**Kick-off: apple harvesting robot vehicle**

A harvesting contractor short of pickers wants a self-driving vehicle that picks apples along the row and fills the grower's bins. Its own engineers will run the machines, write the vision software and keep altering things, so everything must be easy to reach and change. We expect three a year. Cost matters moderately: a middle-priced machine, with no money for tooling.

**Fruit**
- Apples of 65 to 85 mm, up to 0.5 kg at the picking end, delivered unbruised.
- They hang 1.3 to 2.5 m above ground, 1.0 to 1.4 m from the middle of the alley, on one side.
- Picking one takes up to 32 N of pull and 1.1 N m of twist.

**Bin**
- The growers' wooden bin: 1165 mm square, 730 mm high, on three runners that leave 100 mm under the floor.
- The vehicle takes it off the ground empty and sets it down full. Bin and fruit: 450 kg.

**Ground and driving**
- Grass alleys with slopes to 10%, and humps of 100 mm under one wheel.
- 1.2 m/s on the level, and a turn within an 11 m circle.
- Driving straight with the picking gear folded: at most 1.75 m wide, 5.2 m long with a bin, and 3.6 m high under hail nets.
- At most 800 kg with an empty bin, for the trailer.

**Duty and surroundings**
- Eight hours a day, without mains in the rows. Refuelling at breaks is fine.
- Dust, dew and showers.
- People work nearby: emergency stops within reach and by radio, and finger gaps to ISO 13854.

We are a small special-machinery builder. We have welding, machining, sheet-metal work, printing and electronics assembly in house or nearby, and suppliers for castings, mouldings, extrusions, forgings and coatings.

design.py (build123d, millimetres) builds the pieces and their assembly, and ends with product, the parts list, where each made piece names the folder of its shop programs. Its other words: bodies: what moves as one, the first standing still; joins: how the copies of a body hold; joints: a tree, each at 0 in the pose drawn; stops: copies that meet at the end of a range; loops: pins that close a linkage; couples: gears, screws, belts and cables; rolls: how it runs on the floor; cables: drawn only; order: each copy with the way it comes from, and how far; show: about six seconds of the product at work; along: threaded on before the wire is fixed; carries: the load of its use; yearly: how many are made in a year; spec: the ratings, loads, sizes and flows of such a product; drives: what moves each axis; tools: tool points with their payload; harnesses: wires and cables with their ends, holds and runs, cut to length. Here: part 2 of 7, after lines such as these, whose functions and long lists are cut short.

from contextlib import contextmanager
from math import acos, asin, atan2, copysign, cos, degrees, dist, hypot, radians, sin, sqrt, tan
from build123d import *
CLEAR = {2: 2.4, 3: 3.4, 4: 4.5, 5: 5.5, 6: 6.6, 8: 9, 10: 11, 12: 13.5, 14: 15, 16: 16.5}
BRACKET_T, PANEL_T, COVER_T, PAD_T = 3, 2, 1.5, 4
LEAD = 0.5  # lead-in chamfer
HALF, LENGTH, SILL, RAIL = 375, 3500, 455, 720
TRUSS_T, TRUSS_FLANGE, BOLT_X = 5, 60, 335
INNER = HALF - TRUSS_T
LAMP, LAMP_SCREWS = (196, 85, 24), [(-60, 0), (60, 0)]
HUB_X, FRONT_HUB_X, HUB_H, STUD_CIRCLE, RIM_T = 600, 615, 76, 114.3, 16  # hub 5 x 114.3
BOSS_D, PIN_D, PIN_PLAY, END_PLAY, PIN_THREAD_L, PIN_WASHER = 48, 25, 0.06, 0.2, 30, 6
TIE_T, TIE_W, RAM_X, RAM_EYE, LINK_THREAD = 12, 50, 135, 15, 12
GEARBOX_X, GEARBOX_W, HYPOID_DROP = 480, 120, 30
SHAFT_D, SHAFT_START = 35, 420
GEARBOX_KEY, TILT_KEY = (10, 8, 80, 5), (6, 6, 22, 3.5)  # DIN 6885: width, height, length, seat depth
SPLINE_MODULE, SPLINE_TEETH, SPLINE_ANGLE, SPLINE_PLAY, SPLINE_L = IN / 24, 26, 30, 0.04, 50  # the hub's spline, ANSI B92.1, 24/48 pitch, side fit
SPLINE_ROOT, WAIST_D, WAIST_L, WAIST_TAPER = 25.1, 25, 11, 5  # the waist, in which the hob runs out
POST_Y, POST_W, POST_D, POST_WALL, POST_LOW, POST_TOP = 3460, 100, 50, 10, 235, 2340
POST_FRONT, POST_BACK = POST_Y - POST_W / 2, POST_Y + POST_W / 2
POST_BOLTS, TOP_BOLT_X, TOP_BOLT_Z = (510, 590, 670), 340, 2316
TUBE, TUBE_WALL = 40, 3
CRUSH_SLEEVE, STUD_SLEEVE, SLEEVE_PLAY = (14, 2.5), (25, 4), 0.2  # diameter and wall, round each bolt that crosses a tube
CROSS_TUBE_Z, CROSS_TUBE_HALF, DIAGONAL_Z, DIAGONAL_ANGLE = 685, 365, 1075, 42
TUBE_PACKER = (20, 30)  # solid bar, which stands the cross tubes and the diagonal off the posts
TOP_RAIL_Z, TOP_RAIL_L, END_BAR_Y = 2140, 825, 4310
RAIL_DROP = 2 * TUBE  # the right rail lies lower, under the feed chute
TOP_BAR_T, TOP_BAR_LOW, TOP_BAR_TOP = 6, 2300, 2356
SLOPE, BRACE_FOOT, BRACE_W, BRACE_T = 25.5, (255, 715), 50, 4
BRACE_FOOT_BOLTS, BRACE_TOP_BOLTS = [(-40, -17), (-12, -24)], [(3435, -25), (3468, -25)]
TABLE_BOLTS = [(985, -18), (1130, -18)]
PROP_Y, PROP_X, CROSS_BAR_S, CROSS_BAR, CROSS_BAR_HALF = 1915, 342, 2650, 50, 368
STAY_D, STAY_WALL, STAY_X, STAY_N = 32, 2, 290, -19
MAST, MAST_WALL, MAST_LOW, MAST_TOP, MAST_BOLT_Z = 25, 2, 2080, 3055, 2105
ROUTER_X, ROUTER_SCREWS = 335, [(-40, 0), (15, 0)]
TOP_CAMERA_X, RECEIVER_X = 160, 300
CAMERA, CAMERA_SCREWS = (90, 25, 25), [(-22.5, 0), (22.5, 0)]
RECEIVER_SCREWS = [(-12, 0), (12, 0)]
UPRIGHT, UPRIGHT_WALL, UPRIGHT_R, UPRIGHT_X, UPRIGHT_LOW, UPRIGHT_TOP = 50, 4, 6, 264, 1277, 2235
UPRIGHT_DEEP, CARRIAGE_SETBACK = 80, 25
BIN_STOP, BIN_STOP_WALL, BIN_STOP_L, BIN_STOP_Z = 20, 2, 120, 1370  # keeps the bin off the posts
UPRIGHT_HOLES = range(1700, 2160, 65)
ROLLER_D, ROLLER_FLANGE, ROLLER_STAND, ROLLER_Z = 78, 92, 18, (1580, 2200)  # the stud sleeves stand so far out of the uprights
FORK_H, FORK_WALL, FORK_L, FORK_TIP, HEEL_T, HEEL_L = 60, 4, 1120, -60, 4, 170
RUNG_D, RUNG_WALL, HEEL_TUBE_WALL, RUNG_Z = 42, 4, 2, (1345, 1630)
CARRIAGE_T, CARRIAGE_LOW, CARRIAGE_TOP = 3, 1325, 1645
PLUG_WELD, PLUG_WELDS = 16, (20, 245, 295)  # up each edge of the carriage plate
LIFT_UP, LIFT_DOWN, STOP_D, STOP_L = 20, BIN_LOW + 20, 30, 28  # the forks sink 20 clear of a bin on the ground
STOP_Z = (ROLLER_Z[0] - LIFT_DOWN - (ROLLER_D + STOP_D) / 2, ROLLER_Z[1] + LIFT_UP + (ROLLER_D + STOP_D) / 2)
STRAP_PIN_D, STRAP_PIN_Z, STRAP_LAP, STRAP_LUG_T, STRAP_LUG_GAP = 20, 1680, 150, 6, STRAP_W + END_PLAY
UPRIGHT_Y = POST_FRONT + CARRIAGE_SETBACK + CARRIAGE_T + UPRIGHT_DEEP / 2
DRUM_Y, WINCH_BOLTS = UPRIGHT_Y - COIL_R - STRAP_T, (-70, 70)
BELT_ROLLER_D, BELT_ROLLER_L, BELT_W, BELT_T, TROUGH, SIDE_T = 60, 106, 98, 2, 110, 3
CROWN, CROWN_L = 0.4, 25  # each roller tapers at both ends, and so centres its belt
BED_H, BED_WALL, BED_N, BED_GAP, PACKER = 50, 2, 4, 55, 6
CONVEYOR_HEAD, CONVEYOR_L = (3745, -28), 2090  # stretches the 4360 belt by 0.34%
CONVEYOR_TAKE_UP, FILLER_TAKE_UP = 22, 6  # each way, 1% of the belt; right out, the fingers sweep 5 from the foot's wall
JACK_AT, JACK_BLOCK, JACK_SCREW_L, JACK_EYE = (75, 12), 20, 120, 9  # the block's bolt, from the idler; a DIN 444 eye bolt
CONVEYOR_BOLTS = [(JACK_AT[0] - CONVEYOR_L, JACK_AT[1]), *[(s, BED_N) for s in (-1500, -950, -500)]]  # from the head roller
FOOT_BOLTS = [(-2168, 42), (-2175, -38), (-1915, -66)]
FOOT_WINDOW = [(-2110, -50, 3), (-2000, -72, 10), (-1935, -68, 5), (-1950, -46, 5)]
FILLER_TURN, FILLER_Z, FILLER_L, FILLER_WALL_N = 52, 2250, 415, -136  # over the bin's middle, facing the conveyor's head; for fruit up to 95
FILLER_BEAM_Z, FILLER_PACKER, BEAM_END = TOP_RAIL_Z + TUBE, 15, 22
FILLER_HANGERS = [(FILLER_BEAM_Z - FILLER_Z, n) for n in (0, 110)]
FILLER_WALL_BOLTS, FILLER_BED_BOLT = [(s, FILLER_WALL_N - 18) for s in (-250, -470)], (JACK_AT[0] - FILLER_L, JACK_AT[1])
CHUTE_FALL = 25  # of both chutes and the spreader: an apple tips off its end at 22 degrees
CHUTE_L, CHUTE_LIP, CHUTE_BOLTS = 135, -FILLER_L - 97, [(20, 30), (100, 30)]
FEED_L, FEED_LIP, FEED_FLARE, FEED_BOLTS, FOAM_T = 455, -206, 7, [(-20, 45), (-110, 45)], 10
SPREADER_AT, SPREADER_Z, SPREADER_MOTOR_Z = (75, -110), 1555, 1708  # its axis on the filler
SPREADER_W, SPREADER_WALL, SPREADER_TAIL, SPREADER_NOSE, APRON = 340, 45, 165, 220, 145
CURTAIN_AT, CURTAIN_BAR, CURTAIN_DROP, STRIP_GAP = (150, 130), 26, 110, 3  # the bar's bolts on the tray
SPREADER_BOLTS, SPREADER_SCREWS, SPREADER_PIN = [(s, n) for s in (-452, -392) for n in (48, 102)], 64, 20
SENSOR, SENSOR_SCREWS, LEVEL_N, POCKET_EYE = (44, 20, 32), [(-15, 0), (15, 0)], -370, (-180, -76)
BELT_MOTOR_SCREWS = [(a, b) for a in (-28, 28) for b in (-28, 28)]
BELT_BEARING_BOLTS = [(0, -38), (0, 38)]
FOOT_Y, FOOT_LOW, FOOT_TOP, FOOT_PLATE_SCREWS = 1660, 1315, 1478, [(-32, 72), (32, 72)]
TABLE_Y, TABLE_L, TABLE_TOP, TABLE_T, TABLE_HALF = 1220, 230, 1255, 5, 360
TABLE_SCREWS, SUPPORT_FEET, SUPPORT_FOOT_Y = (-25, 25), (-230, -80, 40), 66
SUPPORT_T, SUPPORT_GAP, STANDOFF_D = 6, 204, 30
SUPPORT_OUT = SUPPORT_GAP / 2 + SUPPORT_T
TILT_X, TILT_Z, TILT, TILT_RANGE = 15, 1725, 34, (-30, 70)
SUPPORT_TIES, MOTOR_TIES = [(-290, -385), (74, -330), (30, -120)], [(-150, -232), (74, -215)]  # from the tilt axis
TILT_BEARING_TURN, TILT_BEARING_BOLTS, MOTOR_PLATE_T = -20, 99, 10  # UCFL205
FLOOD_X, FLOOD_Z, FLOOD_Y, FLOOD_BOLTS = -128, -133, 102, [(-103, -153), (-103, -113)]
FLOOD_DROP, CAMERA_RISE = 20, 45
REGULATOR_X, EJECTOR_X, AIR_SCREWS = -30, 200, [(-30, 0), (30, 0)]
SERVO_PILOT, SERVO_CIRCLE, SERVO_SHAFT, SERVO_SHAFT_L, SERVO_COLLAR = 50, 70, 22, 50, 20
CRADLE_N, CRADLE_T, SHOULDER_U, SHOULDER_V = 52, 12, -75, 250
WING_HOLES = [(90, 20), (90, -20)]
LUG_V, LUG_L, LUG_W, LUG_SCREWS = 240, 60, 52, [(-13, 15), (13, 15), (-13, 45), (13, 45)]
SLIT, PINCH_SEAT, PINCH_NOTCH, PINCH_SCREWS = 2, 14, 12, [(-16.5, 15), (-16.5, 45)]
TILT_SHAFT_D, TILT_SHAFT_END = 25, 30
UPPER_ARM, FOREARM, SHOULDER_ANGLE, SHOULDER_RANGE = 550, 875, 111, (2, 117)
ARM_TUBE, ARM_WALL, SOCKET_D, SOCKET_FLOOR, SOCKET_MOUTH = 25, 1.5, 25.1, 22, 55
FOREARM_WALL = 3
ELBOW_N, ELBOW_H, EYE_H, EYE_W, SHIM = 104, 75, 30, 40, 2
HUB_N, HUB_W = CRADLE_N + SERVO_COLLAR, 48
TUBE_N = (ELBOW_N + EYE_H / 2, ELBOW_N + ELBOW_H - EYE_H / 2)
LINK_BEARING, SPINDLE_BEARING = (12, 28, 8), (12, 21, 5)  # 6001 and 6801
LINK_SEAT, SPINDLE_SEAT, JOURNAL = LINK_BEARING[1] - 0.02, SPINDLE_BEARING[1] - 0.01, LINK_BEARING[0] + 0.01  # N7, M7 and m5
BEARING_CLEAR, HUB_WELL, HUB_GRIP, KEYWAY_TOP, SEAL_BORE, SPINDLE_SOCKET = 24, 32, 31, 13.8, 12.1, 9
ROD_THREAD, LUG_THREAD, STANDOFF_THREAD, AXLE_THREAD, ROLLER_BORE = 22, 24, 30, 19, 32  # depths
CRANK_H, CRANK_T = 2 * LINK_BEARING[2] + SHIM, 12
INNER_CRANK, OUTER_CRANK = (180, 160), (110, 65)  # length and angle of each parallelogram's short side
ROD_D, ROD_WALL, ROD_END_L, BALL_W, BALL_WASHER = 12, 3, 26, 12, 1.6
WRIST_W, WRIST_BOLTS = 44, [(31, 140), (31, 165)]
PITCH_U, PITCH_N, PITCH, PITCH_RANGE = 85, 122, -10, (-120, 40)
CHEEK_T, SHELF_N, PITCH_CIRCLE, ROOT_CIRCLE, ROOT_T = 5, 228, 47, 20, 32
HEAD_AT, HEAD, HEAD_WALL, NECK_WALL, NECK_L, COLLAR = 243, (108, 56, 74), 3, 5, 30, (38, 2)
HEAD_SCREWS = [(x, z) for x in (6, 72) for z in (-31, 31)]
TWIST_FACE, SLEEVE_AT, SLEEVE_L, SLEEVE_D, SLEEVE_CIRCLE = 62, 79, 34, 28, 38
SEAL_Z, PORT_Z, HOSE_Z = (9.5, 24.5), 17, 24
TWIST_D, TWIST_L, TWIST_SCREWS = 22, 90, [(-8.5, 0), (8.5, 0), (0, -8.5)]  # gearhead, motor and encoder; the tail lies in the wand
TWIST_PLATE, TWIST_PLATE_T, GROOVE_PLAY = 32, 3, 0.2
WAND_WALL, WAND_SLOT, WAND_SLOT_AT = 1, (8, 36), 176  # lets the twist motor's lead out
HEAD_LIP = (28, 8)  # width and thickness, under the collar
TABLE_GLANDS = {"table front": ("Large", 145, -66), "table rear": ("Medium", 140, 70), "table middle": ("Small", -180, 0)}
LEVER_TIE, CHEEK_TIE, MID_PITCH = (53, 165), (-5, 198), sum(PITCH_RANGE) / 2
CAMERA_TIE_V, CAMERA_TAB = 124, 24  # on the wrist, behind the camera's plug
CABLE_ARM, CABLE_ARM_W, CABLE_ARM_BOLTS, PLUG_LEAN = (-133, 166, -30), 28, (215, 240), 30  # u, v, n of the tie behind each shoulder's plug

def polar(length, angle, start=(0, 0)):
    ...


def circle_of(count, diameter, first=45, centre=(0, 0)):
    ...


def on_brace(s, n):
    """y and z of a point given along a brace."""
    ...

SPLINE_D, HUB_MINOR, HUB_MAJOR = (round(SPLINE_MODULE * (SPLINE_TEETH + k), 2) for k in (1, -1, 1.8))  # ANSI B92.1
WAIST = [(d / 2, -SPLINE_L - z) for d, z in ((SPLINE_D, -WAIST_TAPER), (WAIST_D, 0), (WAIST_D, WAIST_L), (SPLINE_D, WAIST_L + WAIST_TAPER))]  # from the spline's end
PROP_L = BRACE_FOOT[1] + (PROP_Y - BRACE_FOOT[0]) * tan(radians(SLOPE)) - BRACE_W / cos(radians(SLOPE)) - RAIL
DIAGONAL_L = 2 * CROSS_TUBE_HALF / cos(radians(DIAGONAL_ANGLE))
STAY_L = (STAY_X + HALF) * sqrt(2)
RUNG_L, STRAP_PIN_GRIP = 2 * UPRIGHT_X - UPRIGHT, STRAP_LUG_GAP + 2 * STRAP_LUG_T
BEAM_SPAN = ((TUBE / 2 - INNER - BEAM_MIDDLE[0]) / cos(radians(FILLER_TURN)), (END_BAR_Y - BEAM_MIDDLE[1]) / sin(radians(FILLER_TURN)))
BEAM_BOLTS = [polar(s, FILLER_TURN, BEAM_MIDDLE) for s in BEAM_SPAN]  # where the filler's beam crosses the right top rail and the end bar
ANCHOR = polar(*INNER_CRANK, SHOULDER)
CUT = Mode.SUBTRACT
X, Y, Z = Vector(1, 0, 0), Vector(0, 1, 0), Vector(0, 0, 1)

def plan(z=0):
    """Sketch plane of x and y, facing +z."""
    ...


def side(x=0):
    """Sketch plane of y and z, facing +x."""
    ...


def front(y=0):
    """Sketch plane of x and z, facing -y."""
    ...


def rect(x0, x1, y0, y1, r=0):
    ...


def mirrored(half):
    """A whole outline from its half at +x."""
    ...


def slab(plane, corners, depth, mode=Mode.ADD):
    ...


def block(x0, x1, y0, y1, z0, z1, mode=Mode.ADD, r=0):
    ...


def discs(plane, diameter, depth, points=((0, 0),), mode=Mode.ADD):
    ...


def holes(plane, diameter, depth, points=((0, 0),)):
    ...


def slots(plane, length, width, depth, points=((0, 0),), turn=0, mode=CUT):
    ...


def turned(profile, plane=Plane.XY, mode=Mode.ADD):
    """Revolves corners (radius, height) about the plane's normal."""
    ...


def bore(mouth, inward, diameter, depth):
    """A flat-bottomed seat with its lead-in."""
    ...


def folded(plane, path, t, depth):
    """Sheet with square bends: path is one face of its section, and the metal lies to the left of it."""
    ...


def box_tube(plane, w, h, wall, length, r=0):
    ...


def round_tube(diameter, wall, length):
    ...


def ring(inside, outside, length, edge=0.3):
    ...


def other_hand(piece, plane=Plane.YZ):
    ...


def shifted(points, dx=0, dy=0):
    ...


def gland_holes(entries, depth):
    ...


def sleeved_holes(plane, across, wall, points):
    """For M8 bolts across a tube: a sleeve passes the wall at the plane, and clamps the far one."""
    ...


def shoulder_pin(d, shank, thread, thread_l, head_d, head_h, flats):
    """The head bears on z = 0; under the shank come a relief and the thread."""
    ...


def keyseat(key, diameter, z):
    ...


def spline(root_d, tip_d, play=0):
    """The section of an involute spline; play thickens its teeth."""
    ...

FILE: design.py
def make_drive_shaft():
    r, seat, shoulder = (SHAFT_D - 0.04) / 2, SPLINE_D / 2, HUB_X - SHAFT_START
    end = shoulder + HUB_H - 1.5
    with BuildPart() as part:
        turned([(0, 0), (r - 1, 0), (r, 1), (r, shoulder - 0.3), (r - 0.3, shoulder), (seat, shoulder), *shifted(WAIST[::-1], 0, end), (seat, end - 1), (seat - 1, end),
                (6.4, end), (6.4, end + 4), (8, end + 4), (8, end + PIN_THREAD_L - 1), (7, end + PIN_THREAD_L), (0, end + PIN_THREAD_L)])
        keyseat(GEARBOX_KEY, SHAFT_D, GEARBOX_X - SHAFT_START)
        with BuildSketch(plan(end)) as gaps:
            Circle(r)
            add(spline(SPLINE_ROOT, HUB_MAJOR, -SPLINE_PLAY), mode=CUT)
        extrude(gaps.sketch, amount=-SPLINE_L, mode=CUT)
    return part.part


# Rear frame and braces
def make_post():
    with BuildPart() as part:
        block(-POST_D, 0, -POST_W / 2, POST_W / 2, 0, POST_TOP - POST_LOW)
        block(-POST_D, -POST_WALL, POST_WALL - POST_W / 2, POST_W / 2 - POST_WALL, 0, POST_TOP - POST_LOW, CUT)
        holes(side(), CLEAR[10], -POST_WALL, [(0, z - POST_LOW) for z in POST_BOLTS])
        holes(side(), CLEAR[8], -POST_WALL, [(0, z - POST_LOW) for z in (*STOP_Z, MAST_BOLT_Z)])
        holes(front(POST_W / 2), CLEAR[8], POST_W, [(TOP_BOLT_X - INNER, TOP_BOLT_Z - POST_LOW)])
    return part.part


def make_cross_tube():
    with BuildPart() as part:
        box_tube(side(-CROSS_TUBE_HALF), TUBE, TUBE, TUBE_WALL, 2 * CROSS_TUBE_HALF)
    return part.part


def make_sill_tube():
    with BuildPart() as part:
        add(make_cross_tube())
        sleeved_holes(plan(-TUBE / 2), TUBE, TUBE_WALL, [(x, 0) for x in (-BOLT_X, BOLT_X)])
    return part.part


def make_tube_packer():
    with BuildPart() as part:
        Box(*TUBE_PACKER, TUBE)
    return part.part


def mitre(z, angle, keep):
    """Saws the piece off at z, on a plane that rises toward +x."""
    split(bisect_by=Plane((0, 0, z), z_dir=(-sin(radians(angle)), 0, cos(radians(angle)))), keep=keep)


def make_diagonal():
    with BuildPart() as part:
        box_tube(plan(-TUBE), TUBE, TUBE, TUBE_WALL, DIAGONAL_L + 2 * TUBE)
        mitre(0, -DIAGONAL_ANGLE, Keep.TOP)
        mitre(DIAGONAL_L, -DIAGONAL_ANGLE, Keep.BOTTOM)
    return part.part


def make_top_rail():
    with BuildPart() as part:
        box_tube(front(), TUBE, TUBE, TUBE_WALL, -TOP_RAIL_L)
        sleeved_holes(plan(TUBE / 2), -TUBE, TUBE_WALL, [(0, y - POST_BACK) for y in (BEAM_BOLTS[0][1], END_BAR_Y)])
    return part.part


def make_end_bar():
    with BuildPart() as part:
        box_tube(side(-INNER), TUBE, TUBE, TUBE_WALL, 2 * INNER)
        sleeved_holes(plan(-TUBE / 2), TUBE, TUBE_WALL, [(x, 0) for x in (BEAM_BOLTS[1][0], INNER - TUBE / 2)])
        sleeved_holes(plan(TUBE / 2), -TUBE, TUBE_WALL, [(TUBE / 2 - INNER, 0)])
    return part.part


def make_rail_sleeve():
    return round_tube(*CRUSH_SLEEVE, TUBE - TUBE_WALL)


def gusset(drop, low):
    with BuildPart() as part:
        slab(side(), [(-115, -5, 8), (-30, low, 8), (32, low, 8), (180, -12 - drop, 5), (180, 12 - drop, 5), (32, 155, 8), (-30, 155, 8), (-115, 60, 8)], TRUSS_T)
        bolts = [*[on_brace(*p) for p in BRACE_TOP_BOLTS], (POST_Y, STOP_Z[1]), (POST_Y, MAST_BOLT_Z)]
        holes(side(), CLEAR[8], TRUSS_T, shifted(bolts, -POST_Y, -TOP_RAIL_Z))
    return part.part


def make_gusset():
    return gusset(0, -80)


def make_dropped_gusset():
    return gusset(RAIL_DROP, -110)


def brace(conveyor):
    with BuildPart() as part:
        folded(side(-75), [(0, 0), (-BRACE_W, 0), (-BRACE_W, -BRACE_W)], BRACE_T, 3570)
        slab(plan(), [(-75, -14), (-18, -40), (160, -40), (160, -BRACE_W), (-75, -BRACE_W)], -BRACE_W, CUT)
        slab(plan(), rect(3390, 3520, -BRACE_W, -40), -BRACE_W, CUT)
        holes(plan(), CLEAR[8], -BRACE_T, [*BRACE_FOOT_BOLTS, *BRACE_TOP_BOLTS, *TABLE_BOLTS])
        if conveyor:
            holes(plan(), CLEAR[8], -BRACE_T, shifted(CONVEYOR_BOLTS, *CONVEYOR_HEAD))
            slots(plan(), CLEAR[8] + 2 * CONVEYOR_TAKE_UP, CLEAR[8], -BRACE_T, shifted([CONVEYOR_HEAD], -CONVEYOR_L))
    return part.part


def make_left_brace():
    return brace(False)


def make_right_brace():
    return other_hand(brace(True), Plane.XY)


def make_brace_post():
    with BuildPart() as part:
        box_tube(plan(), TUBE, TUBE, TUBE_WALL, PROP_L + TUBE)
        mitre(PROP_L, SLOPE, Keep.BOTTOM)
        holes(side(-TUBE / 2), 7, TUBE_WALL, [(0, z) for z in (225, 250, 490, 515)])
    return part.part


def make_cross_bar():
    with BuildPart() as part:
        box_tube(plan(-CROSS_BAR_HALF), CROSS_BAR, CROSS_BAR, TUBE_WALL, 2 * CROSS_BAR_HALF)
    return part.part


def make_stay():
    with BuildPart() as part:
        discs(plan(-STAY_D), STAY_D, STAY_L + 2 * STAY_D)
        holes(plan(-STAY_D), STAY_D - 2 * STAY_WALL, STAY_L + 2 * STAY_D)
        mitre(0, 45, Keep.TOP)
        mitre(STAY_L, -45, Keep.BOTTOM)
    return part.part


def make_top_bar():
    half, deep = POST_W / 2 + TOP_BAR_T, TOP_BAR_LOW - TOP_BAR_TOP
    with BuildPart() as part:
        folded(side(-INNER), [(half, deep), (half, 0), (-half, 0), (-half, deep)], TOP_BAR_T, 2 * INNER)
        holes(front(half), CLEAR[8], 2 * half, [(x, TOP_BOLT_Z - TOP_BAR_TOP) for x in (-TOP_BOLT_X, TOP_BOLT_X)])
        holes(plan(), CLEAR[10], -TOP_BAR_T, [(x, UPRIGHT_Y - POST_Y) for x in WINCH_BOLTS])
        holes(plan(), CLEAR[6], -TOP_BAR_T, [(TOP_CAMERA_X, 0)])
        holes(plan(), CLEAR[4], -TOP_BAR_T, shifted(RECEIVER_SCREWS, RECEIVER_X))
    return part.part


def make_mast():
    with BuildPart() as part:
        box_tube(plan(), MAST, MAST, MAST_WALL, MAST_TOP - MAST_LOW)
        sleeved_holes(side(MAST / 2), -MAST, MAST_WALL, [(0, z - MAST_LOW) for z in (MAST_BOLT_Z, STOP_Z[1])])
    return part.part


def make_mast_sleeve():
    return round_tube(*CRUSH_SLEEVE, MAST - MAST_WALL)


def make_mast_plate():
    with BuildPart() as part:
        block(-65, 72, -35, 35, 0, BRACKET_T, r=6)
        holes(plan(), CLEAR[4], BRACKET_T, ROUTER_SCREWS)
    return part.part


# Bin lift
def make_upright():
    with BuildPart() as part:
        box_tube(plan(), UPRIGHT, UPRIGHT_DEEP, UPRIGHT_WALL, UPRIGHT_TOP - UPRIGHT_LOW, UPRIGHT_R)
        holes(side(-UPRIGHT / 2), STUD_SLEEVE[0] + SLEEVE_PLAY, UPRIGHT, [(POST_Y - UPRIGHT_Y, z - UPRIGHT_LOW) for z in ROLLER_Z])
        holes(front(-UPRIGHT_DEEP / 2), 10, -UPRIGHT_WALL, [(0, z - UPRIGHT_LOW) for z in UPRIGHT_HOLES])
    return part.part


def make_stud_sleeve():
    return round_tube(*STUD_SLEEVE, UPRIGHT + ROLLER_STAND)


def make_fork():
    with BuildPart() as part:
        box_tube(plan(), FORK_H, UPRIGHT, FORK_WALL, FORK_L + FORK_H, UPRIGHT_R)
        mitre(FORK_L, FORK_TIP, Keep.BOTTOM)
    return part.part


def make_heel_plate():
    """Laps the side walls of fork and upright, and runs out to a point on each; built about the heel's inner corner."""
    ahead, low, edge = UPRIGHT_R + 2 - UPRIGHT_DEEP, UPRIGHT_R + 2 - FORK_H, -UPRIGHT_R - 2
    with BuildPart() as part:
        slab(side(), [(ahead, low, 10), (HEEL_L / 2, low), (HEEL_L, -FORK_H / 2 - 8, 5), (HEEL_L, 8 - FORK_H / 2, 5), (HEEL_L / 2, edge), (edge, edge, 25),
                      (edge, HEEL_L / 2), (8 - UPRIGHT_DEEP / 2, HEEL_L, 5), (-UPRIGHT_DEEP / 2 - 8, HEEL_L, 5), (ahead, HEEL_L / 2)], HEEL_T)
    return part.part


def make_heel_tube():
    return round_tube(RUNG_D, HEEL_TUBE_WALL, RUNG_L - 2 * HEEL_T)


def make_bin_stop():
    with BuildPart() as part:
        box_tube(plan(), BIN_STOP, BIN_STOP, BIN_STOP_WALL, BIN_STOP_L, 3)
    return part.part


def make_fork_pad():  # keeps the bin from sliding on a slope
    half = UPRIGHT / 2 - UPRIGHT_R
    with BuildPart() as part:
        slab(plan(), mirrored([(half, 50, 5), (half, FORK_L - 140, 20), (4, FORK_L - 70, 3)]), PAD_T)
    return part.part


def make_rung():
    return round_tube(RUNG_D, RUNG_WALL, RUNG_L)


def make_strap_lug():
    """Slides over the rung before the uprights close it in."""
    rise = STRAP_PIN_Z - RUNG_Z[1]
    with BuildPart() as part:
        slab(side(), mirrored([(30, -30, 26), (22, rise + 22, 20)]), STRAP_LUG_T)
        holes(side(), RUNG_D + SLEEVE_PLAY, STRAP_LUG_T)
        holes(side(), STRAP_PIN_D + SLEEVE_PLAY, STRAP_LUG_T, [(0, rise)])
    return part.part


def make_strap_pin():
    """Its nut is tightened against the shoulder, and leaves the lugs unbent."""
    return shoulder_pin(STRAP_PIN_D - PIN_PLAY, STRAP_PIN_GRIP, LINK_THREAD, 21, 32, 6, 27)


def make_carriage_plate():
    high = CARRIAGE_TOP - CARRIAGE_LOW
    with BuildPart() as part:
        slab(front(), rect(-UPRIGHT_X - 10, UPRIGHT_X + 10, 0, high, 10), CARRIAGE_T)
        slab(front(), [(0, 85, 18), (UPRIGHT_X - 47, high - 35, 14), (47 - UPRIGHT_X, high - 35, 14)], CARRIAGE_T, CUT)
        for way in (-1, 1):
            slab(front(), [(way * 35, 38, 18), (way * (UPRIGHT_X - 27), 38, 12), (way * (UPRIGHT_X - 27), 250, 16)], CARRIAGE_T, CUT)
        holes(front(), 9, CARRIAGE_T, [(x, z) for x in (-14, 14) for z in (20, 60)])
        holes(front(), PLUG_WELD, CARRIAGE_T, [(way * (UPRIGHT_X - 6), z) for way in (-1, 1) for z in PLUG_WELDS])
    return part.part


def make_lift_stop():
    return ring(CLEAR[8], STOP_D, STOP_L, 1)


# Conveyor and filler: x runs up the belt from the head roller, z along the rollers
def belt_side_holes(length, take_up, driven):
    slots(plan(), CLEAR[8] + 2 * take_up, CLEAR[8], SIDE_T, [(-length, 0)])  # belt tension
    holes(plan(), 24.3 if driven else 16, SIDE_T)
    holes(plan(), CLEAR[5], SIDE_T, BELT_MOTOR_SCREWS if driven else BELT_BEARING_BOLTS)


def at_foot(n, gap=0):
    """The point at height n on the conveyor's upright lower end."""
    return (FOOT_Y + gap - on_brace(*CONVEYOR_HEAD)[0] + n * sin(radians(SLOPE))) / cos(radians(SLOPE)), n


def conveyor_side(driven):
    nose = 44 if driven else 26  # the inner side ends early, where the fruit turns off toward the filler
    with BuildPart() as part:
        slab(plan(), [at_foot(63), at_foot(-30), (-2110, -82, 20), (nose, -50, 20), (nose, 63, 20)], SIDE_T)
        slab(plan(), FOOT_WINDOW, SIDE_T, CUT)
        belt_side_holes(CONVEYOR_L, CONVEYOR_TAKE_UP, driven)
        holes(plan(), CLEAR[8], SIDE_T, CONVEYOR_BOLTS)
        holes(plan(), CLEAR[6], SIDE_T, FOOT_BOLTS)
    return part.part


def make_conveyor_outer_side():
    return conveyor_side(True)


def make_conveyor_inner_side():
    return conveyor_side(False)


def make_conveyor_pad():
    with BuildPart() as part:
        slab(plan(), [(*at_foot(103, 2), 3), at_foot(56, 2), (-2140, 56, 5), (-2125, 38, 5), (-45, 38, 5), (-30, 50, 5), (40, 50, 5), (40, 103, 20)], PAD_T)
    return part.part


def make_conveyor_spacer():
    return ring(CLEAR[8], 25, PACKER)


def make_jack_block():
    """A bolt of the bed holds it on the belt's side; the jack screw passes through it, with a nut on each face."""
    half, n = JACK_BLOCK / 2, JACK_AT[1]
    with BuildPart() as part:
        block(-half, half, -half, n + half, -half, half)
        holes(plan(-half), CLEAR[8], JACK_BLOCK, [(0, n)])
        holes(side(-half), CLEAR[8], JACK_BLOCK, [(0, PACKER + JACK_EYE / 2 - half)])
    return part.part


def bed(length, bolts, way):
    with BuildPart() as part:
        box_tube(side(BED_GAP - length), BED_H, TROUGH, BED_WALL, length - 2 * BED_GAP)
        sleeved_holes(plan(-way * TROUGH / 2), way * TROUGH, BED_WALL, bolts)
    return part.part


def make_bed_sleeve():
    return round_tube(*CRUSH_SLEEVE, TROUGH - BED_WALL)


def make_conveyor_bed():
    return bed(CONVEYOR_L, shifted(CONVEYOR_BOLTS, 0, -BED_N), 1)


def make_filler_bed():
    return bed(FILLER_L, [FILLER_HANGERS[0], FILLER_BED_BOLT], -1)


def make_conveyor_foot():
    """Closes the trough with an upright wall; its cheeks run back along the sides, and guard the returning fingers."""
    def on_foot(corners):
        return [(*shifted([on_brace(CONVEYOR_HEAD[0] + s, CONVEYOR_HEAD[1] + n)], -FOOT_Y, -FOOT_LOW)[0], *r) for s, n, *r in corners]

    high, half = FOOT_TOP - FOOT_LOW, TROUGH / 2 + SIDE_T
    cheek, across = side(-half - 4), 2 * half + 8
    with BuildPart() as part:
        slab(cheek, [(-8, 0), (45, 0, 20), *on_foot([(-1988, -100, 15), (-1890, -86, 10), (-1900, -50, 10), (-1945, -34, 10), (-2140, -24, 10), (-2140, 50, 10)]), (30, high, 5), (-8, high)], across)
        fillet(part.edges().filter_by(Axis.Z).group_by(Axis.Y)[0], 6)
        block(-half, half, 0, 400, 0, high, CUT)
        slab(cheek, on_foot(FOOT_WINDOW), across, CUT)
        holes(cheek, CLEAR[6], across, on_foot(FOOT_BOLTS))
        block(-half, half, -12, -4, 96, 106, r=3)
        holes(front(), 2.8, 8, FOOT_PLATE_SCREWS)
    return part.part


def make_foot_plate():
    with BuildPart() as part:
        slab(front(), rect(-54, 54, 14, 86, 4), PANEL_T)
        holes(front(), 4, PANEL_T, FOOT_PLATE_SCREWS)
    return part.part


def crowned_face():
    r, half = BELT_ROLLER_D / 2, BELT_ROLLER_L / 2
    end = [(r, half - CROWN_L), (r - CROWN, half - 1), (r - CROWN - 1, half)]
    return [*[(x, -z) for x, z in reversed(end)], *end]


def make_drive_roller():
    r, half = BELT_ROLLER_D / 2, BELT_ROLLER_L / 2
    with BuildPart() as part:
        turned([(0, -half), *crowned_face(), (5.99, half), (5.99, half + 23), (5, half + 24), (0, half + 24)])
        bore((0, 0, -half), Z, 12, ROLLER_BORE)
        holes(side(), 6, r, [(0, 14 - half)])
    return part.part


def make_idler_roller():
    half = BELT_ROLLER_L / 2
    with BuildPart() as part:
        turned([(BEARING_CLEAR / 2, -half), *crowned_face(), (BEARING_CLEAR / 2, half)])
        for way in (-1, 1):
            bore((0, 0, way * half), -way * Z, LINK_SEAT, LINK_BEARING[2])
    return part.part


def make_idler_axle():
    half, shoulder = TROUGH / 2, BELT_ROLLER_L / 2 - LINK_BEARING[2]
    end = [(7.5, shoulder), (JOURNAL / 2, shoulder), (JOURNAL / 2, half - 0.3), (5.7, half), (0, half)]
    with BuildPart() as part:
        turned([*end, *[(x, -z) for x, z in reversed(end)]])
        for way in (-1, 1):
            holes(plan(way * half), 8, -way * AXLE_THREAD)
    return part.part


def on_chute(along, up, lip=CHUTE_LIP):
    """A point of a chute that meets the filler's wall at lip, on the side plate."""
    return polar(up, CHUTE_FALL, polar(along, CHUTE_FALL + 90, (lip, FILLER_WALL_N + 1)))


def filler_side(top, driven):
    ahead, behind = FILLER_WALL_N - 33, -FILLER_WALL_N
    slab(plan(), [*top, (50, -100, 15), (50, 60, 15), (-40, behind, 15), (-FILLER_L - 70, behind, 20), (*on_chute(CHUTE_L, -3), 15), (CHUTE_LIP + 12, ahead, 8)], SIDE_T)
    belt_side_holes(FILLER_L, FILLER_TAKE_UP, driven)
    holes(plan(), CLEAR[8], SIDE_T, [*FILLER_HANGERS, FILLER_BED_BOLT])
    holes(plan(), CLEAR[5], SIDE_T, [*FILLER_WALL_BOLTS, *[on_chute(*p) for p in CHUTE_BOLTS]])


def make_filler_inner_side():
    """Its arm carries the feed chute."""
    with BuildPart() as part:
        filler_side([(FEED_LIP - 20, FILLER_WALL_N - 33, 20), *[(*on_chute(FEED_BOLTS[1][0] - 15, up, FEED_LIP), 8) for up in (10, 65)]], True)
        holes(plan(), CLEAR[5], SIDE_T, [*SPREADER_BOLTS, *[on_chute(*p, FEED_LIP) for p in FEED_BOLTS]])
    return part.part


def make_filler_outer_side():
    with BuildPart() as part:
        filler_side([(FEED_LIP - 20, FILLER_WALL_N - 33, 8), *[(*on_chute(3, up, FEED_LIP), 8) for up in (-5, 90)]], False)
        holes(plan(), 16, SIDE_T, [POCKET_EYE])
        holes(plan(), CLEAR[4], SIDE_T, shifted(SENSOR_SCREWS, *POCKET_EYE))
    return part.part


def make_filler_packer():
    with BuildPart() as part:
        block(-TUBE / 2, TUBE / 2, -25, -FILLER_WALL_N, -FILLER_PACKER / 2, FILLER_PACKER / 2)
        holes(plan(-FILLER_PACKER / 2), CLEAR[8], FILLER_PACKER, [(0, n) for _, n in FILLER_HANGERS])
    return part.part


def make_filler_wall():
    """Keeps the fruit on the flaps on its way down; its top edge ends under the feed chute's foam."""
    half = TROUGH / 2
    with BuildPart() as part:
        folded(side(CHUTE_LIP), [(-30, -half), (0, -half), (0, half), (-30, half)], PANEL_T, FEED_LIP - 2 - CHUTE_LIP)
        holes(plan(-half), CLEAR[5], TROUGH, shifted(FILLER_WALL_BOLTS, 0, -FILLER_WALL_N))
    return part.part


def make_chute():
    """Takes the fruit off the flaps, and lets it roll onto the spreader."""
    half = TROUGH / 2
    with BuildPart() as part:
        folded(side(), [(-half, 45), (-half, 0), (half, 0), (half, 45)], PANEL_T, CHUTE_L)
        holes(front(half), CLEAR[5], TROUGH, CHUTE_BOLTS)
    return part.part


def make_chute_pad():
    with BuildPart() as part:
        block(0, CHUTE_L, 5 - TROUGH / 2, TROUGH / 2 - 5, 0, PAD_T, r=3)
    return part.part


def finger_way():
    """The corner of the feed chute that is cut away for the conveyor's fingers."""
    return shifted([(-20, 0), (40, 0), (40, 8), (-20, 82)], -FEED_L, -TROUGH / 2)


def make_feed_chute():
    """Leads from under the conveyor's head to the flap that waits at its lip. One wall is straight, and the other flares."""
    half = TROUGH / 2
    flared = Plane((0, half, 0), x_dir=Y.rotate(Axis.Z, -FEED_FLARE), z_dir=X.rotate(Axis.Z, -FEED_FLARE))
    with BuildPart() as part:
        folded(side(), [(-half, 60), (-half, 0), (40, 0)], PANEL_T, -FEED_L)
        folded(flared, [(-80, 0), (0, 0), (0, 80)], PANEL_T, -FEED_L)
        slab(plan(), finger_way(), 60, CUT)
        slab(front(-half), [(-FEED_L, 14), (45 - FEED_L, 14, 5), (65 - FEED_L, 60, 5), (90 - FEED_L, 65), (-FEED_L, 65)], -PANEL_T, CUT)
        holes(front(-half), CLEAR[5], -PANEL_T, FEED_BOLTS)
    return part.part


def make_feed_pad():
    half, length = TROUGH / 2 - 5, FEED_L - 4
    with BuildPart() as part:
        slab(plan(), [(-2, -half, 3), (-2, half, 3), (-length, half + length * tan(radians(FEED_FLARE)), 3), (-length, -half, 3)], FOAM_T)
        slab(plan(), finger_way(), FOAM_T, CUT)
    return part.part


def make_filler_beam():
    """Built about its point nearest to the bin's middle."""
    with BuildPart() as part:
        box_tube(side(BEAM_SPAN[0] - BEAM_END), TUBE, TUBE, TUBE_WALL, round(BEAM_SPAN[1] - BEAM_SPAN[0] + 2 * BEAM_END))
        sleeved_holes(plan(TUBE / 2), -TUBE, TUBE_WALL, [(s, 0) for s in BEAM_SPAN])
        sleeved_holes(front(-TUBE / 2), -TUBE, TUBE_WALL, [(n - SPREADER_AT[0], 0) for _, n in FILLER_HANGERS])
        holes(front(TUBE / 2), CLEAR[4], TUBE, shifted(SENSOR_SCREWS, LEVEL_N))
    return part.part


def make_beam_spacer():
    return ring(CLEAR[8], 35, TUBE, LEAD)


def make_spreader_bracket():
    """Built about the motor's shaft, with the shelf's top at z = 0."""
    back = -SPREADER_AT[1] - TROUGH / 2 - SIDE_T
    spots = [(n - SPREADER_AT[0], s + FILLER_Z - SPREADER_MOTOR_Z) for s, n in SPREADER_BOLTS]
    with BuildPart() as part:
        folded(side(-42), [(-42, -BRACKET_T), (back, -BRACKET_T), (back, spots[-1][1] + 12)], BRACKET_T, 84)
        holes(plan(), 24.3, -BRACKET_T)
        holes(plan(), CLEAR[5], -BRACKET_T, BELT_MOTOR_SCREWS)
        holes(front(back), CLEAR[5], BRACKET_T, spots)
    return part.part


def make_spreader():
    """A tray that turns under the filler's outlet, and lays the fruit in a ring round the bin's middle.
    Its metal stays inside that ring, and a fruit's height above it."""
    half, (ear, high) = SPREADER_W / 2, CURTAIN_AT
    with BuildPart() as part:
        folded(side(5 - SPREADER_TAIL), [(-half, high + 15), (-half, 0), (half, 0), (half, high + 15)], PANEL_T, SPREADER_TAIL + SPREADER_NOSE - 5)
        slab(front(half), [(-SPREADER_TAIL, 0), (SPREADER_NOSE, 0), (SPREADER_NOSE, SPREADER_WALL / 2, 10), (ear + 15, high + 15, 10), (ear - 15, high + 15, 10),
                           (ear - 70, SPREADER_WALL, 20), (-SPREADER_TAIL, SPREADER_WALL)], SPREADER_W, Mode.INTERSECT)
        folded(front(half - 5), [(-SPREADER_TAIL, SPREADER_WALL), (-SPREADER_TAIL, 0), (0, 0)], PANEL_T, SPREADER_W - 10)
        holes(plan(), CLEAR[5], PANEL_T, circle_of(4, SPREADER_SCREWS))
        holes(front(half), CLEAR[5], SPREADER_W, [CURTAIN_AT])
    return part.part


def make_spreader_pad():
    """It hangs over the tray's nose as a soft apron, whose fingers sink under an apple and ride over those that lie there."""
    half, tip = SPREADER_W / 2 - 5, SPREADER_NOSE + APRON
    edge = [(5 - SPREADER_TAIL, half, 10), (tip - 50, half, 20), (tip, half / 3, 60)]
    with BuildPart() as part:
        slab(plan(), [*[(x, -y, r) for x, y, r in edge], *reversed(edge)], FOAM_T)
        holes(plan(), SPREADER_SCREWS + 20, FOAM_T)
        slots(plan(), 2 * APRON - 20, STRIP_GAP, FOAM_T, [(tip, k * half / 5) for k in (-3, -1, 1, 3)])
    return part.part


def make_curtain_bar():
    """Built about its bolts, between the tray's ears."""
    half, back = SPREADER_W / 2 - PANEL_T, CURTAIN_BAR / 2
    with BuildPart() as part:
        folded(plan(-back), [(back, half), (-back, half), (-back, -half), (back, -half)], PANEL_T, CURTAIN_BAR)
        holes(front(half), CLEAR[5], 2 * half)
    return part.part


def make_curtain():
    """Its strips brake each apple before the apron."""
    half, top = SPREADER_W / 2 - 8, CURTAIN_BAR / 2
    with BuildPart() as part:
        slab(side(), rect(-half, half, -CURTAIN_DROP, top, 3), -PAD_T)
        slots(side(), 2 * (CURTAIN_DROP - top) - 6, STRIP_GAP, -PAD_T, [(k * half / 4, -CURTAIN_DROP) for k in range(-3, 4)], 90)
    return part.part


def make_spreader_hub():
    """Its foot slants with the tray, and a cross bolt hangs it on the motor's shaft."""
    foot, top = Plane.XY.rotated((0, CHUTE_FALL, 0)), SPREADER_MOTOR_Z - SPREADER_Z
    with BuildPart() as part:
        discs(plan(-15), 30, top + 9)
        split(bisect_by=foot)
        discs(foot, SPREADER_SCREWS + 18, 6)
        holes(foot, CLEAR[5], 6, circle_of(4, SPREADER_SCREWS))
        bore((0, 0, top - 6), -Z, 12.2, 30)
        for way in (-1, 1):
            block(-15, 15, way * 12, way * 15, top - SPREADER_PIN - 10, top, CUT)
        holes(front(15), 4.2, 30, [(0, top - SPREADER_PIN)])
    return part.part


# Pedestal
def make_left_table_cheek():
    top, half = TABLE_TOP - TABLE_T, TABLE_L / 2 - 15
    edge = shifted([on_brace(s, -38) for s in (900, 1250)], -TABLE_Y, -top)
    with BuildPart() as part:
        folded(front(half), [(0, -200), (0, 0), (-TRUSS_FLANGE, 0)], TABLE_T, 2 * half)
        slab(side(), [*edge, (edge[1][0], -220), (edge[0][0], -220)], -TABLE_T, CUT)
        holes(side(), CLEAR[8], -TABLE_T, shifted([on_brace(*p) for p in TABLE_BOLTS], -TABLE_Y, -top))
        holes(plan(), CLEAR[8], -TABLE_T, [(BOLT_X - HALF, y) for y in TABLE_SCREWS])
    return part.part


def make_right_table_cheek():
    return other_hand(make_left_table_cheek())


def make_table():
    half = TABLE_L / 2
    with BuildPart() as part:
        folded(side(-TABLE_HALF), [(half, -42), (half, 0), (-half, 0), (-half, -42)], TABLE_T, 2 * TABLE_HALF)
        holes(plan(), CLEAR[8], -TABLE_T, [(x, y) for x in (-BOLT_X, BOLT_X) for y in TABLE_SCREWS])
        holes(plan(), CLEAR[8], -TABLE_T, [(TILT_X + x, y) for x in SUPPORT_FEET for y in (-SUPPORT_FOOT_Y, SUPPORT_FOOT_Y)])
        holes(plan(), CLEAR[5], -TABLE_T, [*shifted(AIR_SCREWS, REGULATOR_X), *shifted(AIR_SCREWS, EJECTOR_X)])
        holes(front(half), 7, TABLE_L, [(x + dx, -31) for x in (-305, 0, 305) for dx in (-11, 11)])
        gland_holes(TABLE_GLANDS, -TABLE_T)
        holes(plan(), 18, -TABLE_T, [(EJECTOR_X, 0)])  # vacuum port
    return part.part


def support(ties):
    """Built about the tilt axis; its foot folds toward +y."""
    low = TABLE_TOP - TILT_Z
    with BuildPart() as part:
        folded(side(-343), [(0, 60), (0, low), (62, low)], SUPPORT_T, 438)
        slab(front(), [(-343, -375), (-120, -160, 10), (-120, -12, 12), (-58, 34, 10), (-36, 32, 8), (-20, 44, 20), (22, 44, 25), (44, 18, 25),
                       (44, -2.5, 3), (66, -3.5, 8), (95, -165), (95, 60), (-343, 60)], -SUPPORT_T, CUT)
        slab(front(), [(-213, -408, 6), (53, -408, 6), (53, -172, 6), (-45, -172, 6), (-213, -330, 6)], -SUPPORT_T, CUT)
        holes(front(), 40, -SUPPORT_T)
        holes(front(), CLEAR[14], -SUPPORT_T, circle_of(2, TILT_BEARING_BOLTS, TILT_BEARING_TURN))
        holes(front(), CLEAR[10], -SUPPORT_T, ties)
        holes(front(), CLEAR[6], -SUPPORT_T, [*FLOOD_BOLTS, *[(x, -430) for x in (-290, -200, -100, 0, 74)], (-235, -385), (-235, -315), (-190, -272), (74, -275), (74, -385)])
        holes(plan(low), CLEAR[8], SUPPORT_T, [(x, SUPPORT_OUT - SUPPORT_FOOT_Y) for x in SUPPORT_FEET])
    return part.part


def make_front_support():
    return support(SUPPORT_TIES)


def make_rear_support():
    return other_hand(support(SUPPORT_TIES + MOTOR_TIES), Plane.XZ)


def make_standoff():
    r = STANDOFF_D / 2
    with BuildPart() as part:
        turned([(0, 0), (r - LEAD, 0), (r, LEAD), (r, SUPPORT_GAP - LEAD), (r - LEAD, SUPPORT_GAP), (0, SUPPORT_GAP)])
        holes(plan(), 10, STANDOFF_THREAD)
        holes(plan(SUPPORT_GAP), 10, -STANDOFF_THREAD)
    return part.part


def servo_seat(centre, t):
    bore((*centre, 0), Z, SERVO_PILOT, t)
    holes(plan(), CLEAR[6], t, circle_of(4, SERVO_CIRCLE, centre=centre))

def make_motor_plate():
    """A torque arm: its wide holes let it follow the clamped shafts before its bolts are tightened."""
    (ax, ay), (bx, by) = MOTOR_TIES
    with BuildPart() as part:
        slab(plan(), [(-38, 46, 30), (ax - 32, ay - 22, 18), (bx + 24, by - 20, 18), (44, 46, 30)], MOTOR_PLATE_T)
        slab(plan(), [(-35, -65, 12), (ax + 45, ay + 28, 12), (bx - 25, by + 22, 12), (28, -65, 12)], MOTOR_PLATE_T, CUT)
        servo_seat((0, 0), MOTOR_PLATE_T)
        holes(plan(), CLEAR[12], MOTOR_PLATE_T, MOTOR_TIES)
    return part.part


def make_flood_bracket():
    """Drilled alike above and below its middle, so that it fits either support."""
    with BuildPart() as part:
        folded(plan(-62), [(40, 0), (0, 0), (0, -200)], BRACKET_T, 124)
        holes(front(), CLEAR[6], BRACKET_T, shifted(FLOOD_BOLTS, -FLOOD_X, -FLOOD_Z))
        for way in (-1, 1):
            holes(side(), CLEAR[5], BRACKET_T, shifted(LAMP_SCREWS, -FLOOD_Y, way * FLOOD_DROP))
            holes(side(), CLEAR[4], BRACKET_T, shifted(CAMERA_SCREWS, -55, way * CAMERA_RISE))
    return part.part


# Arm
def make_tilt_shaft():
    r, seat, tip = (TILT_SHAFT_D - 0.02) / 2, (SERVO_SHAFT - 0.02) / 2, LUG_V + TILT_SHAFT_END
    end = [(r, LUG_V - 0.3), (r - 0.3, LUG_V), (seat, LUG_V), (seat, tip - LEAD), (seat - LEAD, tip), (0, tip)]
    with BuildPart() as part:
        turned([*end, *[(x, -z) for x, z in reversed(end)]])
        for way in (-1, 1):
            keyseat(TILT_KEY, SERVO_SHAFT, way * (LUG_V + TILT_SHAFT_END / 2))
    return part.part


def keyed_bore(length):
    """22 H7 with a DIN 6885 keyway toward +x."""
    bore((0, 0, 0), Z, SERVO_SHAFT, length)
    block(0, KEYWAY_TOP, -TILT_KEY[0] / 2, TILT_KEY[0] / 2, 0, length, CUT)


def eye(width, reach, height):
    """A block that is round about z and ends square at x = reach."""
    discs(plan(), width, height)
    block(0, reach, -width / 2, width / 2, 0, height)


def make_cradle_lug():
    """A slit clamp; the rear one also couples the tilt shaft to its gearmotor, and so centres it."""
    with BuildPart() as part:
        eye(LUG_W, CRADLE_N, LUG_L)
        keyed_bore(LUG_L)
        bore((0, 0, LUG_L), -Z, SERVO_SHAFT, 2)
        holes(side(CRADLE_N), 8, -LUG_THREAD, LUG_SCREWS)
        block(-LUG_W / 2, 0, -SLIT / 2, SLIT / 2, 0, LUG_L, CUT)
        slots(front(LUG_W / 2), 20 + PINCH_NOTCH, PINCH_NOTCH, LUG_W / 2 - PINCH_SEAT, shifted(PINCH_SCREWS, -10))
        holes(front(LUG_W / 2), CLEAR[6], LUG_W / 2, PINCH_SCREWS)
        holes(front(), 6, LUG_W / 2, PINCH_SCREWS)
    return part.part


def make_cradle():
    u, v = ANCHOR
    with BuildPart() as part:
        slab(plan(), [(20, -200, 15), (20, 200, 15), (110, 200, 25), (110, 300, 25), (-150, 300, 20), (u - 14, v + 22, 14), (u - 22, v - 12, 14), (-150, 200, 20),
                      (-20, 200, 15), (-20, -200, 15), (-150, -200, 25), (-150, -300, 25), (110, -300, 25), (110, -200, 25)], CRADLE_T)
        for way in (-1, 1):
            servo_seat((SHOULDER_U, way * SHOULDER_V), CRADLE_T)
            holes(plan(), CLEAR[8], CRADLE_T, [(a, way * (LUG_V + b)) for a, b in LUG_SCREWS])
            holes(plan(), CLEAR[8], CRADLE_T, shifted(WING_HOLES, 0, way * SHOULDER_V))
            holes(plan(), CLEAR[5], CRADLE_T, [(CABLE_ARM[0], way * b) for b in CABLE_ARM_BOLTS])
        holes(plan(), 8.1, CRADLE_T, [ANCHOR])
    return part.part


def make_cable_arm():
    """Holds a shoulder's cable on the cradle, so that its plug takes no flexing; it has tie holes for either side."""
    _, v, n = CABLE_ARM
    with BuildPart() as part:
        folded(side(-CABLE_ARM_W / 2), [(CABLE_ARM_BOLTS[1] + 10, CRADLE_N), (v, CRADLE_N), (v, n - 14)], BRACKET_T, CABLE_ARM_W)
        holes(plan(CRADLE_N), CLEAR[5], -BRACKET_T, [(0, b) for b in CABLE_ARM_BOLTS])
        holes(front(v), 5, -BRACKET_T, [p for way in (-1, 1) for p in circle_of(2, 18, way * PLUG_LEAN, (0, n))])
    return part.part


def tube_sockets(heights):
    for z in heights:
        bore((SOCKET_MOUTH, 0, z), -X, SOCKET_D, SOCKET_MOUTH - SOCKET_FLOOR)


def bearing_seats(height, lower_depth=LINK_BEARING[2]):
    holes(plan(), BEARING_CLEAR, height)
    bore((0, 0, 0), Z, LINK_SEAT, lower_depth)
    bore((0, 0, height), -Z, LINK_SEAT, LINK_BEARING[2])


def make_shoulder_hub():
    high = ELBOW_N + ELBOW_H - HUB_N
    with BuildPart() as part:
        eye(HUB_W, SOCKET_MOUTH, high)
        keyed_bore(HUB_GRIP)
        bore((0, 0, high), -Z, HUB_WELL, high - HUB_GRIP)
        tube_sockets([n - HUB_N for n in TUBE_N])
    return part.part


def make_hub_washer():
    return ring(CLEAR[8], 30, 4)


def make_elbow_block():
    with BuildPart() as part:
        eye(EYE_W, SOCKET_MOUTH, ELBOW_H)
        bearing_seats(ELBOW_H)
        tube_sockets([n - ELBOW_N for n in TUBE_N])
    return part.part


def make_forearm_end():
    with BuildPart() as part:
        eye(EYE_W, SOCKET_MOUTH, EYE_H)
        bore((0, 0, EYE_H), -Z, LINK_BEARING[0], EYE_H)
        bore((0, 0, 0), Z, LINK_BEARING[0], 2)
        tube_sockets([EYE_H / 2])
    return part.part


def make_forearm_eye():
    with BuildPart() as part:
        eye(EYE_W, SOCKET_MOUTH, EYE_H)
        bearing_seats(EYE_H, EYE_H - LINK_BEARING[2] - SHIM)
        tube_sockets([EYE_H / 2])
    return part.part


def make_upper_arm_tube():
    return round_tube(ARM_TUBE, ARM_WALL, UPPER_ARM - 2 * SOCKET_FLOOR)


def make_forearm_tube():
    return round_tube(ARM_TUBE, FOREARM_WALL, FOREARM - 2 * SOCKET_FLOOR)


def make_wand():
    with BuildPart() as part:
        add(round_tube(ARM_TUBE, WAND_WALL, HEAD_AT - SOCKET_FLOOR))
        slots(side(), *reversed(WAND_SLOT), ARM_TUBE, [(0, WAND_SLOT_AT - SOCKET_FLOOR)], 90)
    return part.part


def link_rod(centres):
    length = centres - 2 * ROD_END_L
    with BuildPart() as part:
        add(round_tube(ROD_D, ROD_WALL, length))
        holes(plan(), 8, ROD_THREAD)
        holes(plan(length), 8, -ROD_THREAD)
    return part.part


def make_inner_rod():
    return link_rod(UPPER_ARM)


def make_outer_rod():
    return link_rod(FOREARM)


def make_bell_crank():
    (long, a), (short, b) = INNER_CRANK, OUTER_CRANK
    long_tip, short_tip = polar(long + 14, a), polar(short + 14, b)
    with BuildPart() as part:
        slab(plan(CRANK_H), [(*polar(12, a - 90, long_tip), 11), (*polar(12, a + 90, long_tip), 11), (*polar(36, (a + b) / 2 + 180), 24),
                             (*polar(12, b - 90, short_tip), 11), (*polar(12, b + 90, short_tip), 11), (*polar(36, (a + b) / 2), 20)], -CRANK_T)
        discs(plan(), EYE_W, CRANK_H)
        bearing_seats(CRANK_H)
        holes(plan(), 8.1, CRANK_H, [polar(*INNER_CRANK), polar(*OUTER_CRANK)])
    return part.part


def make_anchor_post():
    return ring(8.1, 20, ELBOW_N - SHIM - CRADLE_N - CRADLE_T, 1)


def make_long_arm_pin():
    return shoulder_pin(11.98, EYE_H + ELBOW_H + CRANK_H + 2 * SHIM + 0.5, 10, 16, 20, 5, 17)


def make_short_arm_pin():
    return shoulder_pin(11.98, EYE_H + ELBOW_H + SHIM + 0.5, 10, 16, 20, 5, 17)


def make_bearing_shim():
    return ring(12.1, 16, SHIM, 0.2)


def make_bearing_spacer():
    return ring(12.1, 16, ELBOW_H - 2 * LINK_BEARING[2])


def make_wrist_block():
    with BuildPart() as part:
        eye(WRIST_W, 42, ELBOW_H)
        bearing_seats(ELBOW_H)
        holes(front(WRIST_W / 2), CLEAR[6], WRIST_W, shifted(WRIST_BOLTS, 0, -ELBOW_N))
    return part.part


def make_wrist_cheek():
    """Carries the pitch actuator, and on its folded top the camera and a tab for its cable; built about the pitch axis."""
    top, tab = SHELF_N - PITCH_N, CAMERA_TIE_V + WRIST_W / 2
    with BuildPart() as part:
        folded(side(-100), [(62, top), (-CHEEK_T, top), (-CHEEK_T, -30)], CHEEK_T, 130)
        slab(front(70), [(-100, top), (-100, 55, 10), (-62, 2, 10), (-26, -30, 20), (30, -30, 28), (30, 28, 26), (-44, 58, 15), (-60, 75, 10), (-60, top)], 80, Mode.INTERSECT)
        block(-PITCH_U - CAMERA_TAB / 2, CAMERA_TAB / 2 - PITCH_U, 50, tab + 10, top - CHEEK_T, top, r=8)
        holes(plan(top), 5, -CHEEK_T, circle_of(2, 10, 0, (-PITCH_U, tab)))
        holes(front(), 32, CHEEK_T)
        holes(front(), CLEAR[3], CHEEK_T, circle_of(4, PITCH_CIRCLE))
        holes(front(), CLEAR[6], CHEEK_T, shifted(WRIST_BOLTS, -PITCH_U, -PITCH_N))
        holes(plan(top), CLEAR[6], -CHEEK_T, [(-PITCH_U, 45)])
        holes(front(), 5, CHEEK_T, shifted(circle_of(2, 12, 90, CHEEK_TIE), -PITCH_U, -PITCH_N))
    return part.part


def make_wrist_lever():
    low, (u, v) = ELBOW_N - SHIM - CRANK_T, polar(*OUTER_CRANK, (0, -WRIST_W / 2))
    with BuildPart() as part:
        folded(side(20), [(0, 178 - low), (0, 0), (v + 14, 0)], CHEEK_T, 45)
        holes(front(), CLEAR[6], -5, shifted(WRIST_BOLTS, 0, -low))
        holes(plan(), 8.1, 5, [(u, v)])
        holes(front(), 5, -CHEEK_T, shifted(circle_of(2, 14, 90 + MID_PITCH, LEVER_TIE), 0, -low))
    return part.part


def make_wand_root():
    with BuildPart() as part:
        eye(36, SOCKET_MOUTH, ROOT_T)
        holes(plan(), CLEAR[4], ROOT_T, circle_of(4, ROOT_CIRCLE))
        bore((0, 0, 0), Z, 10, ROOT_T)
        tube_sockets([ROOT_T / 2])
    return part.part


def make_head_housing():
    """The twist motor goes in through the spindle's bore; its plate then slides into a groove from the open side."""
    (length, w, h), t, half = HEAD, HEAD_WALL, (TWIST_PLATE + GROOVE_PLAY) / 2
    wall_end = TWIST_FACE + TWIST_PLATE_T + t
    with BuildPart() as part:
        slab(front(w / 2), rect(0, length, -h / 2, h / 2, 5), w)
        for x0, x1 in ((NECK_WALL, TWIST_FACE - t), (wall_end, length - 6)):
            slab(front(w / 2), rect(x0, x1, t - h / 2, h / 2 - t, 2), w - t, CUT)
        discs(front(w / 2), 8, 14, HEAD_SCREWS)
        holes(front(w / 2), 2.3, 11, HEAD_SCREWS)
        discs(side(), COLLAR[0] - 2 * COLLAR[1] - 0.3, -NECK_L)
        bore((-NECK_L, 0, 0), X, ARM_TUBE + 0.3, NECK_L)
        slab(plan(-COLLAR[0] / 2 - 1), rect(-NECK_L, NECK_WALL, -HEAD_LIP[0] / 2, HEAD_LIP[0] / 2, 4), -HEAD_LIP[1])
        holes(side(), TWIST_D + 0.5, wall_end)
        block(TWIST_FACE, TWIST_FACE + TWIST_PLATE_T + GROOVE_PLAY, -TWIST_PLATE / 2, w / 2, -half, half, CUT)
        bore((length, 0, 0), -X, SLEEVE_D + 0.3, 6)
        holes(side(length), 2.3, -6, circle_of(3, SLEEVE_CIRCLE, 30))
        holes(side(), 8, wall_end, [(0, HOSE_Z)])
    return part.part


def make_twist_plate():
    """Its slot passes the motor's pilot, and the head's cover keeps it in its groove."""
    half = TWIST_PLATE / 2
    with BuildPart() as part:
        block(-half, half, -HEAD[1] / 2, half, 0, TWIST_PLATE_T, r=2)
        slots(plan(), TWIST_PLATE + 10.3, 10.3, TWIST_PLATE_T, [(0, half)], 90)
        holes(plan(), CLEAR[2], TWIST_PLATE_T, TWIST_SCREWS)
    return part.part


def make_head_collar():
    """Keeps the nylon neck from splitting."""
    return round_tube(*COLLAR, NECK_L)


def make_head_cover():
    with BuildPart() as part:
        slab(front(), rect(1, HEAD[0] - 1, 1 - HEAD[2] / 2, HEAD[2] / 2 - 1, 4), -COVER_T)
        holes(front(), 3.2, -COVER_T, HEAD_SCREWS)
    return part.part
